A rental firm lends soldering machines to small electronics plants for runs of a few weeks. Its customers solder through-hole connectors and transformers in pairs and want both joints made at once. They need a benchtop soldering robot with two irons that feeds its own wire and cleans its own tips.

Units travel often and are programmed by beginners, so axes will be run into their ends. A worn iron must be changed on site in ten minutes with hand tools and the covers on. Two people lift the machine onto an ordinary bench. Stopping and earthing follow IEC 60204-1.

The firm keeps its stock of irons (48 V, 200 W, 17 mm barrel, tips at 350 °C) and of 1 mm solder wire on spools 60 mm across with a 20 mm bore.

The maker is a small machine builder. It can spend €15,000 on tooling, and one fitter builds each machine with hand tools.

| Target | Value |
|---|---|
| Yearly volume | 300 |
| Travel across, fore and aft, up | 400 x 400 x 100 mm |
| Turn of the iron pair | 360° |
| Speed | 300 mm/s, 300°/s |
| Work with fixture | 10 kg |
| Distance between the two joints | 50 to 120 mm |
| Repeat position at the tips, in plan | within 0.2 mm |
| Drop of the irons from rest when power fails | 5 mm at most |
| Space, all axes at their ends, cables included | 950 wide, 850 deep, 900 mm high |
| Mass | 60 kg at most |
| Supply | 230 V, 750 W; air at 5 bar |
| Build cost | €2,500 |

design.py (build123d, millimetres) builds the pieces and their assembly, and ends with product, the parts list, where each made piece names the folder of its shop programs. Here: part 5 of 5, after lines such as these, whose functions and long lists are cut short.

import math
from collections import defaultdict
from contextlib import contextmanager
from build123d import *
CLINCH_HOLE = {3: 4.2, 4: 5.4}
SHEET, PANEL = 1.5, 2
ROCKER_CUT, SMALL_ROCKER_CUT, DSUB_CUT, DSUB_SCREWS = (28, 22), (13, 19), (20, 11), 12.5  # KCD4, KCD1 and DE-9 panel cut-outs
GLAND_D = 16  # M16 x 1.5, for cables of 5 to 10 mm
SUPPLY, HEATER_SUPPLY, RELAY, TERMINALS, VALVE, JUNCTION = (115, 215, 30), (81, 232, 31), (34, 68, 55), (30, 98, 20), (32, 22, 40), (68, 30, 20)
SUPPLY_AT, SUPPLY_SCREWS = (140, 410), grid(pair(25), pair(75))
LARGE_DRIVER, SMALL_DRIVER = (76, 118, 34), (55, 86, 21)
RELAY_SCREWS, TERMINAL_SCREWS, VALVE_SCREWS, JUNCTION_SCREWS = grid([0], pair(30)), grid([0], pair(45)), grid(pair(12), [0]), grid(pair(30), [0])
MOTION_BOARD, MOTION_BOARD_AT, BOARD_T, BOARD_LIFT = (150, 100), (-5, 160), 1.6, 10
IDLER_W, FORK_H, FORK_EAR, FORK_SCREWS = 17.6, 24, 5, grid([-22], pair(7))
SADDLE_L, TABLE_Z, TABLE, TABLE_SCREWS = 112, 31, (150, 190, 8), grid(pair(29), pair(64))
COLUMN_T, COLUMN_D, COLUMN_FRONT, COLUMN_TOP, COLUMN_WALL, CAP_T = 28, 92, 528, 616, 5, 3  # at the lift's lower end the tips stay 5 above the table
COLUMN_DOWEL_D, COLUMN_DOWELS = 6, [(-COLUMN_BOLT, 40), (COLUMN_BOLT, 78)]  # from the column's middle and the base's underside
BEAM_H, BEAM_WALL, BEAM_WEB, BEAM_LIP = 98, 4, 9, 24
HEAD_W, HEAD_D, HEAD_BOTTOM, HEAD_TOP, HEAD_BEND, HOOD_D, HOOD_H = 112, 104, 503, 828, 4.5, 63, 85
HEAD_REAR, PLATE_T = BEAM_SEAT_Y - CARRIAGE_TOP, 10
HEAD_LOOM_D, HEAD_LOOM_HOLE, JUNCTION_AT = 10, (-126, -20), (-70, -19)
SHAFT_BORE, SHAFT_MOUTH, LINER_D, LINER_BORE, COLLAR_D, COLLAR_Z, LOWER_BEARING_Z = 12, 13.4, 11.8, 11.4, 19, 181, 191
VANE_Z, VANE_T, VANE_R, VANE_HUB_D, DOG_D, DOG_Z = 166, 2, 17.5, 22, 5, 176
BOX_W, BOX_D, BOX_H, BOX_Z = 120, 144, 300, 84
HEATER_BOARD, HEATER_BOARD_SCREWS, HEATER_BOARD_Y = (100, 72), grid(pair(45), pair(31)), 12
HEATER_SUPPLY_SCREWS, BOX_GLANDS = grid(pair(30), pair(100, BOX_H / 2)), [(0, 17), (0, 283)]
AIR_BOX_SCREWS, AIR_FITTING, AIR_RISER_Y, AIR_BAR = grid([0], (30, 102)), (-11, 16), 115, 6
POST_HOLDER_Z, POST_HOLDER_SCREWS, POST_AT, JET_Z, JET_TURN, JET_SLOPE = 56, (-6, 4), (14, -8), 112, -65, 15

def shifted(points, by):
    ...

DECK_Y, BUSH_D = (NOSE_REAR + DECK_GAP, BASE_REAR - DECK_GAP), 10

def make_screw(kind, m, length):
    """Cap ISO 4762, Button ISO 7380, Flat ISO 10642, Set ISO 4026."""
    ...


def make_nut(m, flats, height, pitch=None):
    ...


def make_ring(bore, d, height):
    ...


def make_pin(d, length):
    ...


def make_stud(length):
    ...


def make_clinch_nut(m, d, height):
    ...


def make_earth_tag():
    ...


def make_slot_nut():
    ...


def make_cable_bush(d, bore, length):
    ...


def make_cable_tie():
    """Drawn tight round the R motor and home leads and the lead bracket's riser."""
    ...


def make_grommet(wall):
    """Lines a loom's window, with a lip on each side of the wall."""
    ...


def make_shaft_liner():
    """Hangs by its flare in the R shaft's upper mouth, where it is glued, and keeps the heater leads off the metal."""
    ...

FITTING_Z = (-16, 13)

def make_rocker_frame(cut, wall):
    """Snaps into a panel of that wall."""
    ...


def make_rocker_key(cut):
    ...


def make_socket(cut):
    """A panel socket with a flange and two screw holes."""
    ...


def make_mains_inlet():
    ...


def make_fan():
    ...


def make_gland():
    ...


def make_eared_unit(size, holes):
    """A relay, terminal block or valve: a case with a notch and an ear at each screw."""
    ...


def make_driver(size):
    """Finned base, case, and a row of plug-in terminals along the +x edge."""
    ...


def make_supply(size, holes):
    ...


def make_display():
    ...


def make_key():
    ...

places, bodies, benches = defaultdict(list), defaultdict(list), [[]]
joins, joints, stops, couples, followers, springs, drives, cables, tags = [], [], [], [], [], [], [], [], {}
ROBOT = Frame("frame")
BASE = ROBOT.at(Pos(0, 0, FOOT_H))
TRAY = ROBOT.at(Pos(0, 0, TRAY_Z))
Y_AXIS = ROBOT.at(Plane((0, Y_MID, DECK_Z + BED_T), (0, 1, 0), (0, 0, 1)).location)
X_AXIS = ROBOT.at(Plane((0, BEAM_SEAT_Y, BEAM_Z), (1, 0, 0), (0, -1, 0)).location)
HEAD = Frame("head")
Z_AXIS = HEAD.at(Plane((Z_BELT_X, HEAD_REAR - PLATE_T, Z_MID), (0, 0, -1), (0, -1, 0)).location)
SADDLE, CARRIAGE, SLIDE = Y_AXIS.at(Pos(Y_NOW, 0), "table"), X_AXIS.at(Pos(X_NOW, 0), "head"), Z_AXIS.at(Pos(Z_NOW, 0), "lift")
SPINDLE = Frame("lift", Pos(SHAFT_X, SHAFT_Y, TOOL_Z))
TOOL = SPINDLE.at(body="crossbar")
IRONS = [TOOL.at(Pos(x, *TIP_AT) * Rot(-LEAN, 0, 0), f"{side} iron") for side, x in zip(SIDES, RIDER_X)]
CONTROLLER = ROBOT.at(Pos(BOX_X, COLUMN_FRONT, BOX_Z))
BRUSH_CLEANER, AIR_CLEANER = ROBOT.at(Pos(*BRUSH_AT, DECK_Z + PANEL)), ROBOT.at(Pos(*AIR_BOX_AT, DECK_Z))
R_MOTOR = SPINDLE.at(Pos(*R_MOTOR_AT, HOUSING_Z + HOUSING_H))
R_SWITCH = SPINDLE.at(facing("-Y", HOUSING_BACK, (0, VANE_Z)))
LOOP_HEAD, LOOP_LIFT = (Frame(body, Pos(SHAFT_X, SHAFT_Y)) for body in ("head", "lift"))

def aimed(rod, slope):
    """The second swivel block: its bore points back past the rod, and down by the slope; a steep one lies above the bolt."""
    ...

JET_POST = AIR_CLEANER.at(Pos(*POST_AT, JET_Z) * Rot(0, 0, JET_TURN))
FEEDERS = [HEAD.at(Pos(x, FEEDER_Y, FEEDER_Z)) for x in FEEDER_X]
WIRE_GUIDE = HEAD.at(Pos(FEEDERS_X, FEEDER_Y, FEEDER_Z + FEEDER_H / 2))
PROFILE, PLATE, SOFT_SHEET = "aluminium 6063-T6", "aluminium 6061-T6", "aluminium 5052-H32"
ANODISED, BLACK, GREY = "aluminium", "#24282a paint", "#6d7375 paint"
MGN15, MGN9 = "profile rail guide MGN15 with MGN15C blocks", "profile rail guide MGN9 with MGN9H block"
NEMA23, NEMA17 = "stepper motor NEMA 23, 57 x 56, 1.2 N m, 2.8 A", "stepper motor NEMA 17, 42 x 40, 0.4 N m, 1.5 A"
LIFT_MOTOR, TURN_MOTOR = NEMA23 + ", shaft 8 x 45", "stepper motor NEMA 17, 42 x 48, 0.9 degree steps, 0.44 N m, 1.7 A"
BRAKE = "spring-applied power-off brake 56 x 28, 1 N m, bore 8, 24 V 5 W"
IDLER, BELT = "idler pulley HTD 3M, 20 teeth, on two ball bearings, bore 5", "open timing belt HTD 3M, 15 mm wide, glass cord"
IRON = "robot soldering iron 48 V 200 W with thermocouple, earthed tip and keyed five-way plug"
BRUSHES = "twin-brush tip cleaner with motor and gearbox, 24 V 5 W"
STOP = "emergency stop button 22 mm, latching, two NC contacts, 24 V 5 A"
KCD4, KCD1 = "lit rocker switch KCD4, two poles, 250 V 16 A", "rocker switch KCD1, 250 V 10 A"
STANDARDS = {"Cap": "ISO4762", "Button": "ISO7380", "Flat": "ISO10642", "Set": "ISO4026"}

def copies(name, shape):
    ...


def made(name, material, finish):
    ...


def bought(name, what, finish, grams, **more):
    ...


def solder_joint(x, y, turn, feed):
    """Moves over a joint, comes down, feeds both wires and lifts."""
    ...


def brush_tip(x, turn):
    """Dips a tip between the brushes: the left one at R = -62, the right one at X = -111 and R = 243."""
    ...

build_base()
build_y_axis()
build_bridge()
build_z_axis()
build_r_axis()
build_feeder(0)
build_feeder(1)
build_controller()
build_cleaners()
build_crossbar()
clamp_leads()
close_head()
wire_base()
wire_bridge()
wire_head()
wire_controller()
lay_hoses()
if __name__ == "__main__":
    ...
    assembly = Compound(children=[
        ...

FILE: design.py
        *copies("Channel switch", make_rocker_frame(SMALL_ROCKER_CUT[::-1], PANEL)),  # Channel switch
        *copies("Channel rocker", make_rocker_key(SMALL_ROCKER_CUT[::-1])),  # Channel rocker
        *copies("Serial socket", make_socket(DSUB_CUT)),  # Serial socket
        *copies("USB socket", make_socket((14, 13))),  # USB socket
        *copies("Mains inlet", make_mains_inlet()),  # Mains inlet
        *copies("Fan", make_fan()),  # Fan
        *copies("Cable gland", make_gland()),  # Cable gland
        *copies("Gland nut", make_nut(GLAND_D, 22, 5, 1.5)),  # Gland nut
        *copies("Power supply", make_supply(SUPPLY, SUPPLY_SCREWS)),  # Power supply
        *copies("Heater supply", make_supply(HEATER_SUPPLY, shifted(HEATER_SUPPLY_SCREWS, (0, -BOX_H / 2)))),  # Heater supply
        *copies("Axis driver", make_driver(LARGE_DRIVER)),  # Axis driver
        *copies("Small driver", make_driver(SMALL_DRIVER)),  # Small driver
        *copies("Stop relay", make_eared_unit(RELAY, RELAY_SCREWS)),  # Stop relay
        *copies("Terminal block", make_eared_unit(TERMINALS, TERMINAL_SCREWS)),  # Terminal block
        *copies("Junction block", make_eared_unit(JUNCTION, JUNCTION_SCREWS)),  # Junction block
        *copies("Display", make_display()),  # Display
        *copies("Key", make_key()),  # Key
        *copies("Cable bush", make_cable_bush(BUSH_D, 7, 4)),  # Cable bush
        *copies("Hose grommet", make_cable_bush(BUSH_D, 4, 4)),  # Hose grommet
        *copies("Loom bush", make_cable_bush(HEAD_LOOM_D, 7, PLATE_T + 1)),  # Loom bush
        *copies("Cable tie", make_cable_tie()),  # Cable tie
        *copies("Column grommet", make_grommet(COLUMN_WALL)),  # Column grommet
        *copies("Beam grommet", make_grommet(BEAM_WALL)),  # Beam grommet
        *copies("Shaft liner", make_shaft_liner()),  # Shaft liner
        *copies("Earth tag", make_earth_tag()),  # Earth tag
        *copies("Slot nut", make_slot_nut()),  # Slot nut
        *copies("Idler pin", make_pin(5, FORK_H)),  # Idler pin
        *copies("Pinch pin", make_pin(4, 16)),  # Pinch pin
        *copies("Dowel", make_pin(4, 12)),  # Dowel
        *copies("Column dowel", make_pin(COLUMN_DOWEL_D, 24)),  # Column dowel
        *copies("Dog pin", make_pin(DOG_D, 12)),  # Dog pin
        *copies("Earth stud", make_stud(12)),  # Earth stud
        *copies("Earth nut", make_nut(4, 7, 3.2)),  # Earth nut
        *copies("Nut M3", make_nut(3, 5.5, 2.4)),  # Nut M3
        *copies("Clinch nut", make_clinch_nut(4, 7.9, 2)),  # Clinch nut
        *copies("Clinch nut M3", make_clinch_nut(3, 6.3, 1.5)),  # Clinch nut M3
        *copies("Standoff M3x10", make_ring(3, CLINCH_HOLE[3], BOARD_LIFT)),  # Standoff M3x10
        *copies("Standoff M3x12", make_ring(3, CLINCH_HOLE[3], HEATER_BOARD_Y)),  # Standoff M3x12
        *copies("Button screw M3x6", make_screw("Button", 3, 6)),  # Button screw M3x6
        *copies("Button screw M3x8", make_screw("Button", 3, 8)),  # Button screw M3x8
        *copies("Button screw M3x10", make_screw("Button", 3, 10)),  # Button screw M3x10
        *copies("Button screw M3x12", make_screw("Button", 3, 12)),  # Button screw M3x12
        *copies("Button screw M4x6", make_screw("Button", 4, 6)),  # Button screw M4x6
        *copies("Button screw M4x8", make_screw("Button", 4, 8)),  # Button screw M4x8
        *copies("Button screw M4x10", make_screw("Button", 4, 10)),  # Button screw M4x10
        *copies("Button screw M4x12", make_screw("Button", 4, 12)),  # Button screw M4x12
        *copies("Button screw M4x16", make_screw("Button", 4, 16)),  # Button screw M4x16
        *copies("Button screw M5x16", make_screw("Button", 5, 16)),  # Button screw M5x16
        *copies("Button thread lock screw M4x8", make_screw("Button", 4, 8)),  # Button thread lock screw M4x8
        *copies("Button thread lock screw M4x16", make_screw("Button", 4, 16)),  # Button thread lock screw M4x16
        *copies("Cap screw M3x6", make_screw("Cap", 3, 6)),  # Cap screw M3x6
        *copies("Cap screw M3x8", make_screw("Cap", 3, 8)),  # Cap screw M3x8
        *copies("Cap screw M3x10", make_screw("Cap", 3, 10)),  # Cap screw M3x10
        *copies("Cap screw M3x12", make_screw("Cap", 3, 12)),  # Cap screw M3x12
        *copies("Cap screw M3x16", make_screw("Cap", 3, 16)),  # Cap screw M3x16
        *copies("Cap screw M3x20", make_screw("Cap", 3, 20)),  # Cap screw M3x20
        *copies("Cap screw M3x35", make_screw("Cap", 3, 35)),  # Cap screw M3x35
        *copies("Cap screw M4x10", make_screw("Cap", 4, 10)),  # Cap screw M4x10
        *copies("Cap screw M4x12", make_screw("Cap", 4, 12)),  # Cap screw M4x12
        *copies("Cap screw M4x16", make_screw("Cap", 4, 16)),  # Cap screw M4x16
        *copies("Cap screw M4x30", make_screw("Cap", 4, 30)),  # Cap screw M4x30
        *copies("Cap screw M4x40", make_screw("Cap", 4, 40)),  # Cap screw M4x40
        *copies("Cap screw M5x16", make_screw("Cap", 5, 16)),  # Cap screw M5x16
        *copies("Cap screw M5x20", make_screw("Cap", 5, 20)),  # Cap screw M5x20
        *copies("Cap screw M5x40", make_screw("Cap", 5, 40)),  # Cap screw M5x40
        *copies("Cap screw M5x80", make_screw("Cap", 5, 80)),  # Cap screw M5x80
        *copies("Cap screw M6x12", make_screw("Cap", 6, 12)),  # Cap screw M6x12
        *copies("Cap screw M6x16", make_screw("Cap", 6, 16)),  # Cap screw M6x16
        *copies("Cap screw M6x20", make_screw("Cap", 6, 20)),  # Cap screw M6x20
        *copies("Flat screw M3x8", make_screw("Flat", 3, 8)),  # Flat screw M3x8
        *copies("Flat screw M3x10", make_screw("Flat", 3, 10)),  # Flat screw M3x10
        *copies("Flat screw M3x12", make_screw("Flat", 3, 12)),  # Flat screw M3x12
        *copies("Flat screw M4x12", make_screw("Flat", 4, 12)),  # Flat screw M4x12
        *copies("Flat screw M4x16", make_screw("Flat", 4, 16)),  # Flat screw M4x16
        *copies("Flat screw M5x16", make_screw("Flat", 5, 16)),  # Flat screw M5x16
        *copies("Set screw M3x4", make_screw("Set", 3, 4)),  # Set screw M3x4
        *copies("Set screw M5x6", make_screw("Set", 5, 6)),  # Set screw M5x6
        *copies("Set thread lock screw M3x4", make_screw("Set", 3, 4)),  # Set thread lock screw M3x4
        *copies("Set thread lock screw M4x4", make_screw("Set", 4, 4)),  # Set thread lock screw M4x4
        *copies("Set thread lock screw M4x6", make_screw("Set", 4, 6)),  # Set thread lock screw M4x6
        *copies("Set thread lock screw M5x6", make_screw("Set", 5, 6)),  # Set thread lock screw M5x6
    ])

    product = {
        "name": "Dual head soldering robot",
        "yearly": 300,
        "pieces": {
            "Left side": made("Left side", PROFILE, ANODISED),
            "Right side": made("Right side", PROFILE, ANODISED),
            "Front panel": made("Front panel", PROFILE, ANODISED),
            "Y bed": made("Y bed", PROFILE, ANODISED),
            "Y cover": made("Y cover", PROFILE, ANODISED),
            "Saddle": made("Saddle", PLATE, ANODISED),
            "Left column": made("Left column", PROFILE, ANODISED),
            "Right column": made("Right column", PROFILE, ANODISED),
            "Beam": made("Beam", PROFILE, ANODISED),
            "X carriage": made("X carriage", PLATE, ANODISED),
            "Cross member": made("Cross member", PLATE, ANODISED),
            "Idler fork": made("Idler fork", PLATE, ANODISED),
            "Belt clamp": made("Belt clamp", PLATE, ANODISED),
            "Y end plate": made("Y end plate", PLATE, ANODISED),
            "Table": made("Table", PLATE, ANODISED),
            "Back plate": made("Back plate", PLATE, ANODISED),
            "Z slide": made("Z slide", PLATE, ANODISED),
            "Brake mount": made("Brake mount", PLATE, ANODISED),
            "R housing": made("R housing", PLATE, ANODISED),
            "R motor plate": made("R motor plate", PLATE, ANODISED),
            "Lead bracket": made("Lead bracket", "galvanised steel DX51D", "zinc steel"),
            "Lead clamp": made("Lead clamp", PLATE, ANODISED),
            "Home vane": made("Home vane", PLATE, ANODISED),
            "Stop ring": made("Stop ring", "acetal (POM)", "black plastic"),
            "Feeder arm": made("Feeder arm", PLATE, ANODISED),
            "Spool upright": made("Spool upright", PLATE, ANODISED),
            "Spool spindle": made("Spool spindle", PLATE, ANODISED),
            "Spool nut": made("Spool nut", PLATE, ANODISED),
            "Feeder body": made("Feeder body", PLATE, ANODISED),
            "Feeder cover": made("Feeder cover", PLATE, ANODISED),
            "Wire guide": made("Wire guide", PLATE, ANODISED),
            "Post holder": made("Post holder", PLATE, ANODISED),
            "Hub": made("Hub", PLATE, ANODISED),
            "Crossbar": made("Crossbar", PLATE, ANODISED),
            "Crossbar end": made("Crossbar end", PLATE, ANODISED),
            "Rider": made("Rider", PLATE, ANODISED),
            "Tilt plate": made("Tilt plate", PLATE, ANODISED),
            "Iron bracket": made("Iron bracket", PLATE, ANODISED),
            "Iron slide": made("Iron slide", PLATE, ANODISED),
            "Needle arm": made("Needle arm", PLATE, ANODISED),
            "Swivel block": made("Swivel block", PLATE, ANODISED),
            "Iron holder": made("Iron holder", PLATE, ANODISED),
            "Holder cap": made("Holder cap", PLATE, ANODISED),
            "Belt jaw": made("Belt jaw", "stainless steel 304", "stainless steel"),
            "Front cap": made("Front cap", SOFT_SHEET, ANODISED),
            "Deck": made("Deck", SOFT_SHEET, ANODISED),
            "Left deck plate": made("Left deck plate", SOFT_SHEET, ANODISED),
            "Right deck plate": made("Right deck plate", SOFT_SHEET, ANODISED),
            "Column strip": made("Column strip", SOFT_SHEET, ANODISED),
            "Column cap": made("Column cap", SOFT_SHEET, ANODISED),
            "Beam cover": made("Beam cover", SOFT_SHEET, ANODISED),
            "Motor lid": made("Motor lid", SOFT_SHEET, ANODISED),
            "Brush plate": made("Brush plate", SOFT_SHEET, ANODISED),
            "Controller case": made("Controller case", SOFT_SHEET, ANODISED),
            "Controller lid": made("Controller lid", SOFT_SHEET, ANODISED),
            "Controller back": made("Controller back", SOFT_SHEET, ANODISED),
            "Tie bar": made("Tie bar", PLATE, ANODISED),
            "Chain arm": made("Chain arm", PLATE, ANODISED),
            "Controller face": made("Controller face", SOFT_SHEET, ANODISED),
            "Face foil": made("Face foil", "PC", "#1f2628 plastic"),
            "Floor": made("Floor", "galvanised steel DX51D", "zinc steel"),
            "Rear panel": made("Rear panel", "galvanised steel DX51D", "zinc steel"),
            "Electronics tray": made("Electronics tray", "galvanised steel DX51D", "zinc steel"),
            "Chain tray": made("Chain tray", "galvanised steel DX51D", "zinc steel"),
            "Head cover": made("Head cover", "steel DC01", GREY),
            "Motor hood": made("Motor hood", "steel DC01", GREY),
            "Head lid": made("Head lid", "steel DC01", GREY),
            "R shaft": made("R shaft", "stainless steel 420", "stainless steel"),
            "Bearing spacer": made("Bearing spacer", "stainless steel 304", "stainless steel"),
            "Bearing sleeve": made("Bearing sleeve", "stainless steel 304", "stainless steel"),
            "Main rod": made("Main rod", "stainless steel 303", "stainless steel"),
            "Guide rod": made("Guide rod", "stainless steel 303", "stainless steel"),
            "Needle rod": made("Needle rod", "stainless steel 303", "stainless steel"),
            "Thumb screw": made("Thumb screw", "stainless steel 303", "stainless steel"),
            "Feed roller": made("Feed roller", "steel C45", "blackened steel"),
            "Pinch slider": made("Pinch slider", "acetal (POM)", "black plastic"),
            "Cushion spring": made("Cushion spring", "spring steel", "steel"),
            "Pinch spring": made("Pinch spring", "spring steel", "steel"),
            "Air box": made("Air box", PROFILE, BLACK),
            "Air box front": made("Air box front", PLATE, BLACK),
            "Air box back": made("Air box back", PLATE, BLACK),
            "Air box bar": made("Air box bar", PLATE, ANODISED),
            "Dross cup": made("Dross cup", PLATE, "black anodised aluminium"),
            "Motion board": made("Motion board", "FR4", "green plastic"),
            "Heater board": made("Heater board", "FR4", "green plastic"),
            "Long rail": bought("Long rail", MGN15, "steel", 550),
            "Z rail": bought("Z rail", MGN15, "steel", 245),
            "Guide block": bought("Guide block", MGN15, "steel", 59),
            "Cushion rail": bought("Cushion rail", MGN9, "steel", 21),
            "Cushion block": bought("Cushion block", MGN9, "steel", 26),
            "Axis motor": bought("Axis motor", NEMA23, "black paint", 480),
            "Axis motor rotor": bought("Axis motor rotor", NEMA23, "steel", 220),
            "Lift motor": bought("Lift motor", LIFT_MOTOR, "black paint", 480),
            "Lift motor rotor": bought("Lift motor rotor", LIFT_MOTOR, "steel", 228),
            "Z brake": bought("Z brake", BRAKE, "zinc steel", 280),
            "Z brake hub": bought("Z brake hub", BRAKE, "steel", 28),
            "Small motor": bought("Small motor", NEMA17, "black paint", 205),
            "Small motor rotor": bought("Small motor rotor", NEMA17, "steel", 75),
            "Turn motor": bought("Turn motor", TURN_MOTOR, "black paint", 265),
            "Turn motor rotor": bought("Turn motor rotor", TURN_MOTOR, "steel", 95),
            "Drive pulley": bought("Drive pulley", "timing pulley HTD 3M, 20 teeth, 15 mm belt, bore 8", "aluminium", 10),
            "Idler wheel": bought("Idler wheel", IDLER, "aluminium", 9),
            "Idler hub": bought("Idler hub", IDLER, "steel", 5),
            "Y belt": bought("Y belt", BELT, "black rubber", 40, material="rubber CR"),
            "X belt": bought("X belt", BELT, "black rubber", 37, material="rubber CR"),
            "Z belt": bought("Z belt", BELT, "black rubber", 21, material="rubber CR"),
            "R motor pulley": bought("R motor pulley", "timing pulley GT2, 16 teeth, 9 mm belt, bore 5", "aluminium", 5),
            "R shaft pulley": bought("R shaft pulley", "timing pulley GT2, 80 teeth, 9 mm belt, bore 17", "aluminium", 68),
            "R belt": bought("R belt", "endless timing belt GT2, 208 x 9", "black rubber", 3, material="rubber CR"),
            "R bearing outer ring": {"bought": "BEARING 6903"},
            "R bearing inner ring": {"bought": "BEARING 6903"},
            "Pinch bearing outer ring": {"bought": "BEARING 624"},
            "Pinch bearing inner ring": {"bought": "BEARING 624"},
            "Wave spring": bought("Wave spring", "bearing preload wave spring washer for a 30 bore, free height 2.5", "steel", 1),
            "Locknut": bought("Locknut", "self-locking bearing nut with friction ring, M17 x 1, 28 x 7", "steel", 17),
            "Y buffer": bought("Y buffer", "urethane rubber buffer 12 x 30, 90 Shore A, with M4 stud", "black rubber", 6),
            "X buffer": bought("X buffer", "urethane rubber buffer 10 x 8, 90 Shore A, with M4 stud", "black rubber", 3),
            "Stop sleeve": bought("Stop sleeve", "push-on urethane rubber sleeve for an 8 mm pin", "black rubber", 2),
            "Stop pin": {"bought": "ISO2338 8x32"},
            "Foot": bought("Foot", "rubber machine foot 30 x 22 with M6 stud", "black rubber", 25),
            "Controller foot": bought("Controller foot", "rubber foot 13 x 7 with M4 stud", "black rubber", 3),
            "Home switch": bought("Home switch", "slotted optical home switch, 5 to 24 V, NPN, 4 mm slot", "black plastic", 4),
            "Wire sensor": bought("Wire sensor", "miniature plunger touch sensor M5 x 0.5 for sliding touch, 100 degree cone tip of 4 mm, stroke 1.5, 0.5 N, trips at 0.2 mm, 24 V 20 mA", "steel", 3),
            "Chain end": bought("Chain end", "end bracket of drag chain 15 x 40, R48", "black plastic", 10),
            "Soldering iron": bought("Soldering iron", IRON, "#55585a paint", 110, material="stainless steel 304"),
            "Iron tip": bought("Iron tip", IRON, "chrome", 10, material="copper"),
            "Iron plug": bought("Iron plug", IRON, "black plastic", 6),
            "Wire needle": bought("Wire needle", "solder feed needle for 1 mm wire, shank 4", "stainless steel", 4),
            "Tube fitting": bought("Tube fitting", "push-in fitting M5 for 3 mm PTFE tube", "black plastic", 3),
            "Air jet": bought("Air jet", "air jet with throttle and elbow for 4 mm tube", "steel", 14),
            "Bulkhead fitting": bought("Bulkhead fitting", "push-in bulkhead fitting M10 x 1 for 4 mm tube", "brass", 13),
            "Brass screw": bought("Brass screw", "knurled brass thumb screw M3 x 10", "brass", 11),
            "Air regulator": bought("Air regulator", "miniature air filter regulator, 0.5 MPa, with bracket", "dark grey plastic", 110),
            "Air valve": bought("Air valve", "solenoid valve 2/2, 24 V 3 W, 4 mm tube", "dark grey plastic", 75),
            "Brush drive": bought("Brush drive", BRUSHES, "#8c908b plastic", 330),
            "Brush hood": bought("Brush hood", BRUSHES, "#c2c3b9 plastic", 110),
            "Brush": bought("Brush", BRUSHES, "#4a4a42 plastic", 25),
            "Push button": bought("Push button", "metal push button 19 mm, momentary, 24 V 2 A", "stainless steel", 18),
            "Start button": bought("Start button", "metal push button 19 mm with green ring lamp, 24 V 2 A", "#8fd0b0 paint", 18),
            "Button nut": bought("Button nut", "panel nut M19 x 1", "steel", 3),
            "Emergency stop": bought("Emergency stop", STOP, "#e8b014 plastic", 28),
            "Stop mushroom": bought("Stop mushroom", STOP, "#d0202c plastic", 8),
            "Stop nut": bought("Stop nut", "panel ring nut M22 x 1", "black plastic", 2),
            "Rocker switch": bought("Rocker switch", KCD4, "black plastic", 13),
            "Heater rocker": bought("Heater rocker", KCD4, "#2fbf71 plastic", 2),
            "Power rocker": bought("Power rocker", KCD4, "#e0261c plastic", 2),
            "Channel switch": bought("Channel switch", KCD1, "black plastic", 4),
            "Channel rocker": bought("Channel rocker", KCD1, "black plastic", 1),
            "Serial socket": bought("Serial socket", "D-sub DE-9 panel socket", "#6f7fa8 plastic", 7),
            "USB socket": bought("USB socket", "USB-B panel socket", "black plastic", 7),
            "Mains inlet": bought("Mains inlet", "IEC C14 mains inlet with filter and fuse, 250 V 10 A", "black plastic", 65),
            "Fan": bought("Fan", "fan 60 x 25, 24 V 2 W", "black plastic", 55),
            "Cable gland": {"bought": "GLAND M16", "finish": "black plastic"},
            "Gland nut": bought("Gland nut", "gland lock nut M16 x 1.5", "black plastic", 2),
            "Power supply": bought("Power supply", "enclosed power supply 110/230 V to 24 V 350 W, with terminal cover", "aluminium", 760),
            "Heater supply": bought("Heater supply", "enclosed power supply 110/230 V to 48 V 500 W, with terminal cover", "aluminium", 900),
            "Axis driver": bought("Axis driver", "stepper driver DM542, 20 to 50 V, 4.2 A", "black paint", 230),
            "Small driver": bought("Small driver", "stepper driver DM422, 18 to 36 V, 2.2 A", "black paint", 100),
            "Stop relay": bought("Stop relay", "two-pole power relay with flange and terminal cover, coil 24 V 2 W, contacts 250 V 25 A", "dark grey plastic", 100),
            "Terminal block": bought("Terminal block", "covered distribution terminal block, 20 A", "grey plastic", 70),
            "Junction block": bought("Junction block", "junction terminal block with keyed plugs, 36 ways, 8 A", "dark grey plastic", 45),
            "Display": bought("Display", "LCD display module 69 x 33, I2C, 3.3 V", "#26306a plastic", 22),
            "Key": bought("Key", "tactile switch 6 x 6 with round cap 13", "#1565c0 plastic", 1),
            "Cable bush": bought("Cable bush", "nylon push-in cable bush for a 10 mm hole", "black plastic", 0.2),
            "Hose grommet": bought("Hose grommet", "rubber sealing grommet for a 4 mm tube in a 10 mm hole", "black rubber", 0.5, material="rubber EPDM"),
            "Loom bush": bought("Loom bush", "long nylon push-in cable bush for a 10 mm hole", "black plastic", 0.6),
            "Cable tie": bought("Cable tie", "nylon cable tie 2.5 x 100", "black plastic", 0.2),
            "Column grommet": bought("Column grommet", "oblong rubber grommet 40 x 30 for a 5 mm wall", "black rubber", 2, material="rubber EPDM"),
            "Beam grommet": bought("Beam grommet", "oblong rubber grommet 40 x 30 for a 4 mm wall", "black rubber", 2, material="rubber EPDM"),
            "Shaft liner": bought("Shaft liner", f"thin-wall nylon cable sleeve {LINER_D} x {LINER_BORE} with one flared end", "white plastic", 2),
            "Earth tag": bought("Earth tag", "serrated ring terminal M4 for 1.5 mm2", "zinc steel", 1),
            "Slot nut": bought("Slot nut", "T-slot nut M6 with spring ball, for a 6 mm slot", "zinc steel", 5),
            "Idler pin": {"bought": "ISO2338 5x24"},
            "Pinch pin": bought("Pinch pin", "half-length grooved pin ISO 8745, 4 x 16", "steel", 1.6),
            "Dowel": {"bought": "ISO2338 4x12"},
            "Column dowel": {"bought": "ISO2338 6x24"},
            "Dog pin": {"bought": "ISO2338 5x12"},
            "Earth stud": {"bought": "STUD M4x12"},
            "Earth nut": {"bought": "ISO4032 M4"},
            "Nut M3": {"bought": "ISO4032 M3"},
            "Clinch nut": {"bought": "CLINCH M4"},
            "Clinch nut M3": {"bought": "CLINCH M3"},
            "Standoff M3x10": {"bought": "STANDOFF M3x10"},
            "Standoff M3x12": {"bought": "STANDOFF M3x12", "finish": "blackened steel"},
            **{name: {"bought": f"{STANDARDS[name.split()[0]]} {name.split()[-1]}", "finish": "zinc steel"} for name in places if " screw M" in name},
        },
        "bodies": dict(bodies),
        "joins": joins,
        "joints": joints,  # riders, leans, needles, thumb screws and switches stand as they are set, without joints
        "stops": stops,
        "couples": couples,
        "followers": followers,
        "springs": springs,
        "drives": drives,
        "tools": [{"on": "Table-1", "at": SADDLE.point(z=TABLE_Z + TABLE[2]), "payload_kg": 10},
                  {"on": "Iron tip-1", "at": IRONS[1].point(), "payload_kg": 0}, {"on": "Iron tip-2", "at": IRONS[0].point(), "payload_kg": 0}],  # the head carries only its irons
        # Rails:
        #   110/230 V, 7 A: fused inlet > red rocker > 24 V supply; and > stop relay 2, both poles > green rocker > controller's 48 V supply.
        #   Earth: inlet > rear stud > floor > deck and its two plates, front panel, 24 V supply and both base sides, each with its front cap;
        #     rear stud > earth core of the controller's lead > case stud > 48 V supply, lid, face and back > heater loom > both tips.
        #   24 V, 14.6 A: supply > terminal block > motion board (1 A); and > stop relay 1 > terminal block > six drivers (9 A at peak).
        #   48 V, 10.4 A: controller's supply > heater boards (4.2 A each, fused). 5 V and 3.3 V are made on the boards; a channel switch feeds that converter.
        #     Each heater has a transistor in both poles. The guard in the plus pole opens with the channel switch and on overheating.
        # Loads and inputs:
        #   Y, X and Z motors (2.8 A): axis drivers 1 to 3. Y direct, X up the left column, Z by the lift loom, drag chain and junction block.
        #   Z brake (0.2 A): "brake" plug on the motion board, by the lift loom. It is lifted only while the Z driver holds.
        #     A comparator on the board opens the brake's feed under 22 V without the firmware, before the drivers let go; a suppressor across the coil lets it close at once.
        #   R motor (1.7 A) and both feed motors (1.5 A): small drivers 1 to 3, by the tool loom. Each driver takes step and direction from its plug on the motion board.
        #   Y and X home switches: their own leads to the board. Z and R home switches, both wire sensors: junction block, sensor loom, "head sensors" plug.
        #   Irons: heater and thermocouple of each by the heater loom, junction block, service loop, hollow R shaft and its plug, from its heater board.
        #   Five buttons, pendant, RS232 and USB sockets, air valve, brush cleaner, fan and relay coils: each its plug on the motion board.
        #   The stop button lies in the feed of both relay coils, brake, brushes and air valve: it cuts drivers, heaters, brushes and air, and sets the brake.
        #   The board reads its second contact. No encoders.
        # Plugs, JST; on one board only those with like pins are alike:
        #   Motion board: 24 V VH 2, stop button VH 4; switched loads XH 2, home switches XH 3, drivers XH 4, pendant XH 5, head sensors XH 6, buttons XH 8; fan PH 2, RS232 PH 3, USB PH 4.
        #   Heater board: 48 V VH 2, heater VH 3, channel switch XH 2, thermocouple PH 2.
        "cables": cables,
        "order": benches[0],  # the leads, which have no step, are laid before head, controller and rear panel are closed
        "show": [*solder_joint(-10, 200, 0, 200), *solder_joint(-120, 320, 90, 400), *brush_tip(-102.5, -62),
                 {"move": {"X": 0, "Y": 0, "Z": 0, "R": 0}, "seconds": 1}],
        "carries": [{"on": ["Table-1"], "newtons": 100}],
        "spec": {"grams": 52000,
                 "size": [None, None, HEAD_TOP], "volts": 230, "watts": 750, "hot": {"Iron tip-1": 350, "Iron tip-2": 350},
                 "flows": [{"of": "air", "bar": 5, "in": AIR_CLEANER.point(AIR_FITTING[0], -FITTING_Z[0] - 1, AIR_FITTING[1]), "out": aimed(JET_POST, JET_SLOPE).point(z=-31), "bore": 1.2}]},
    }
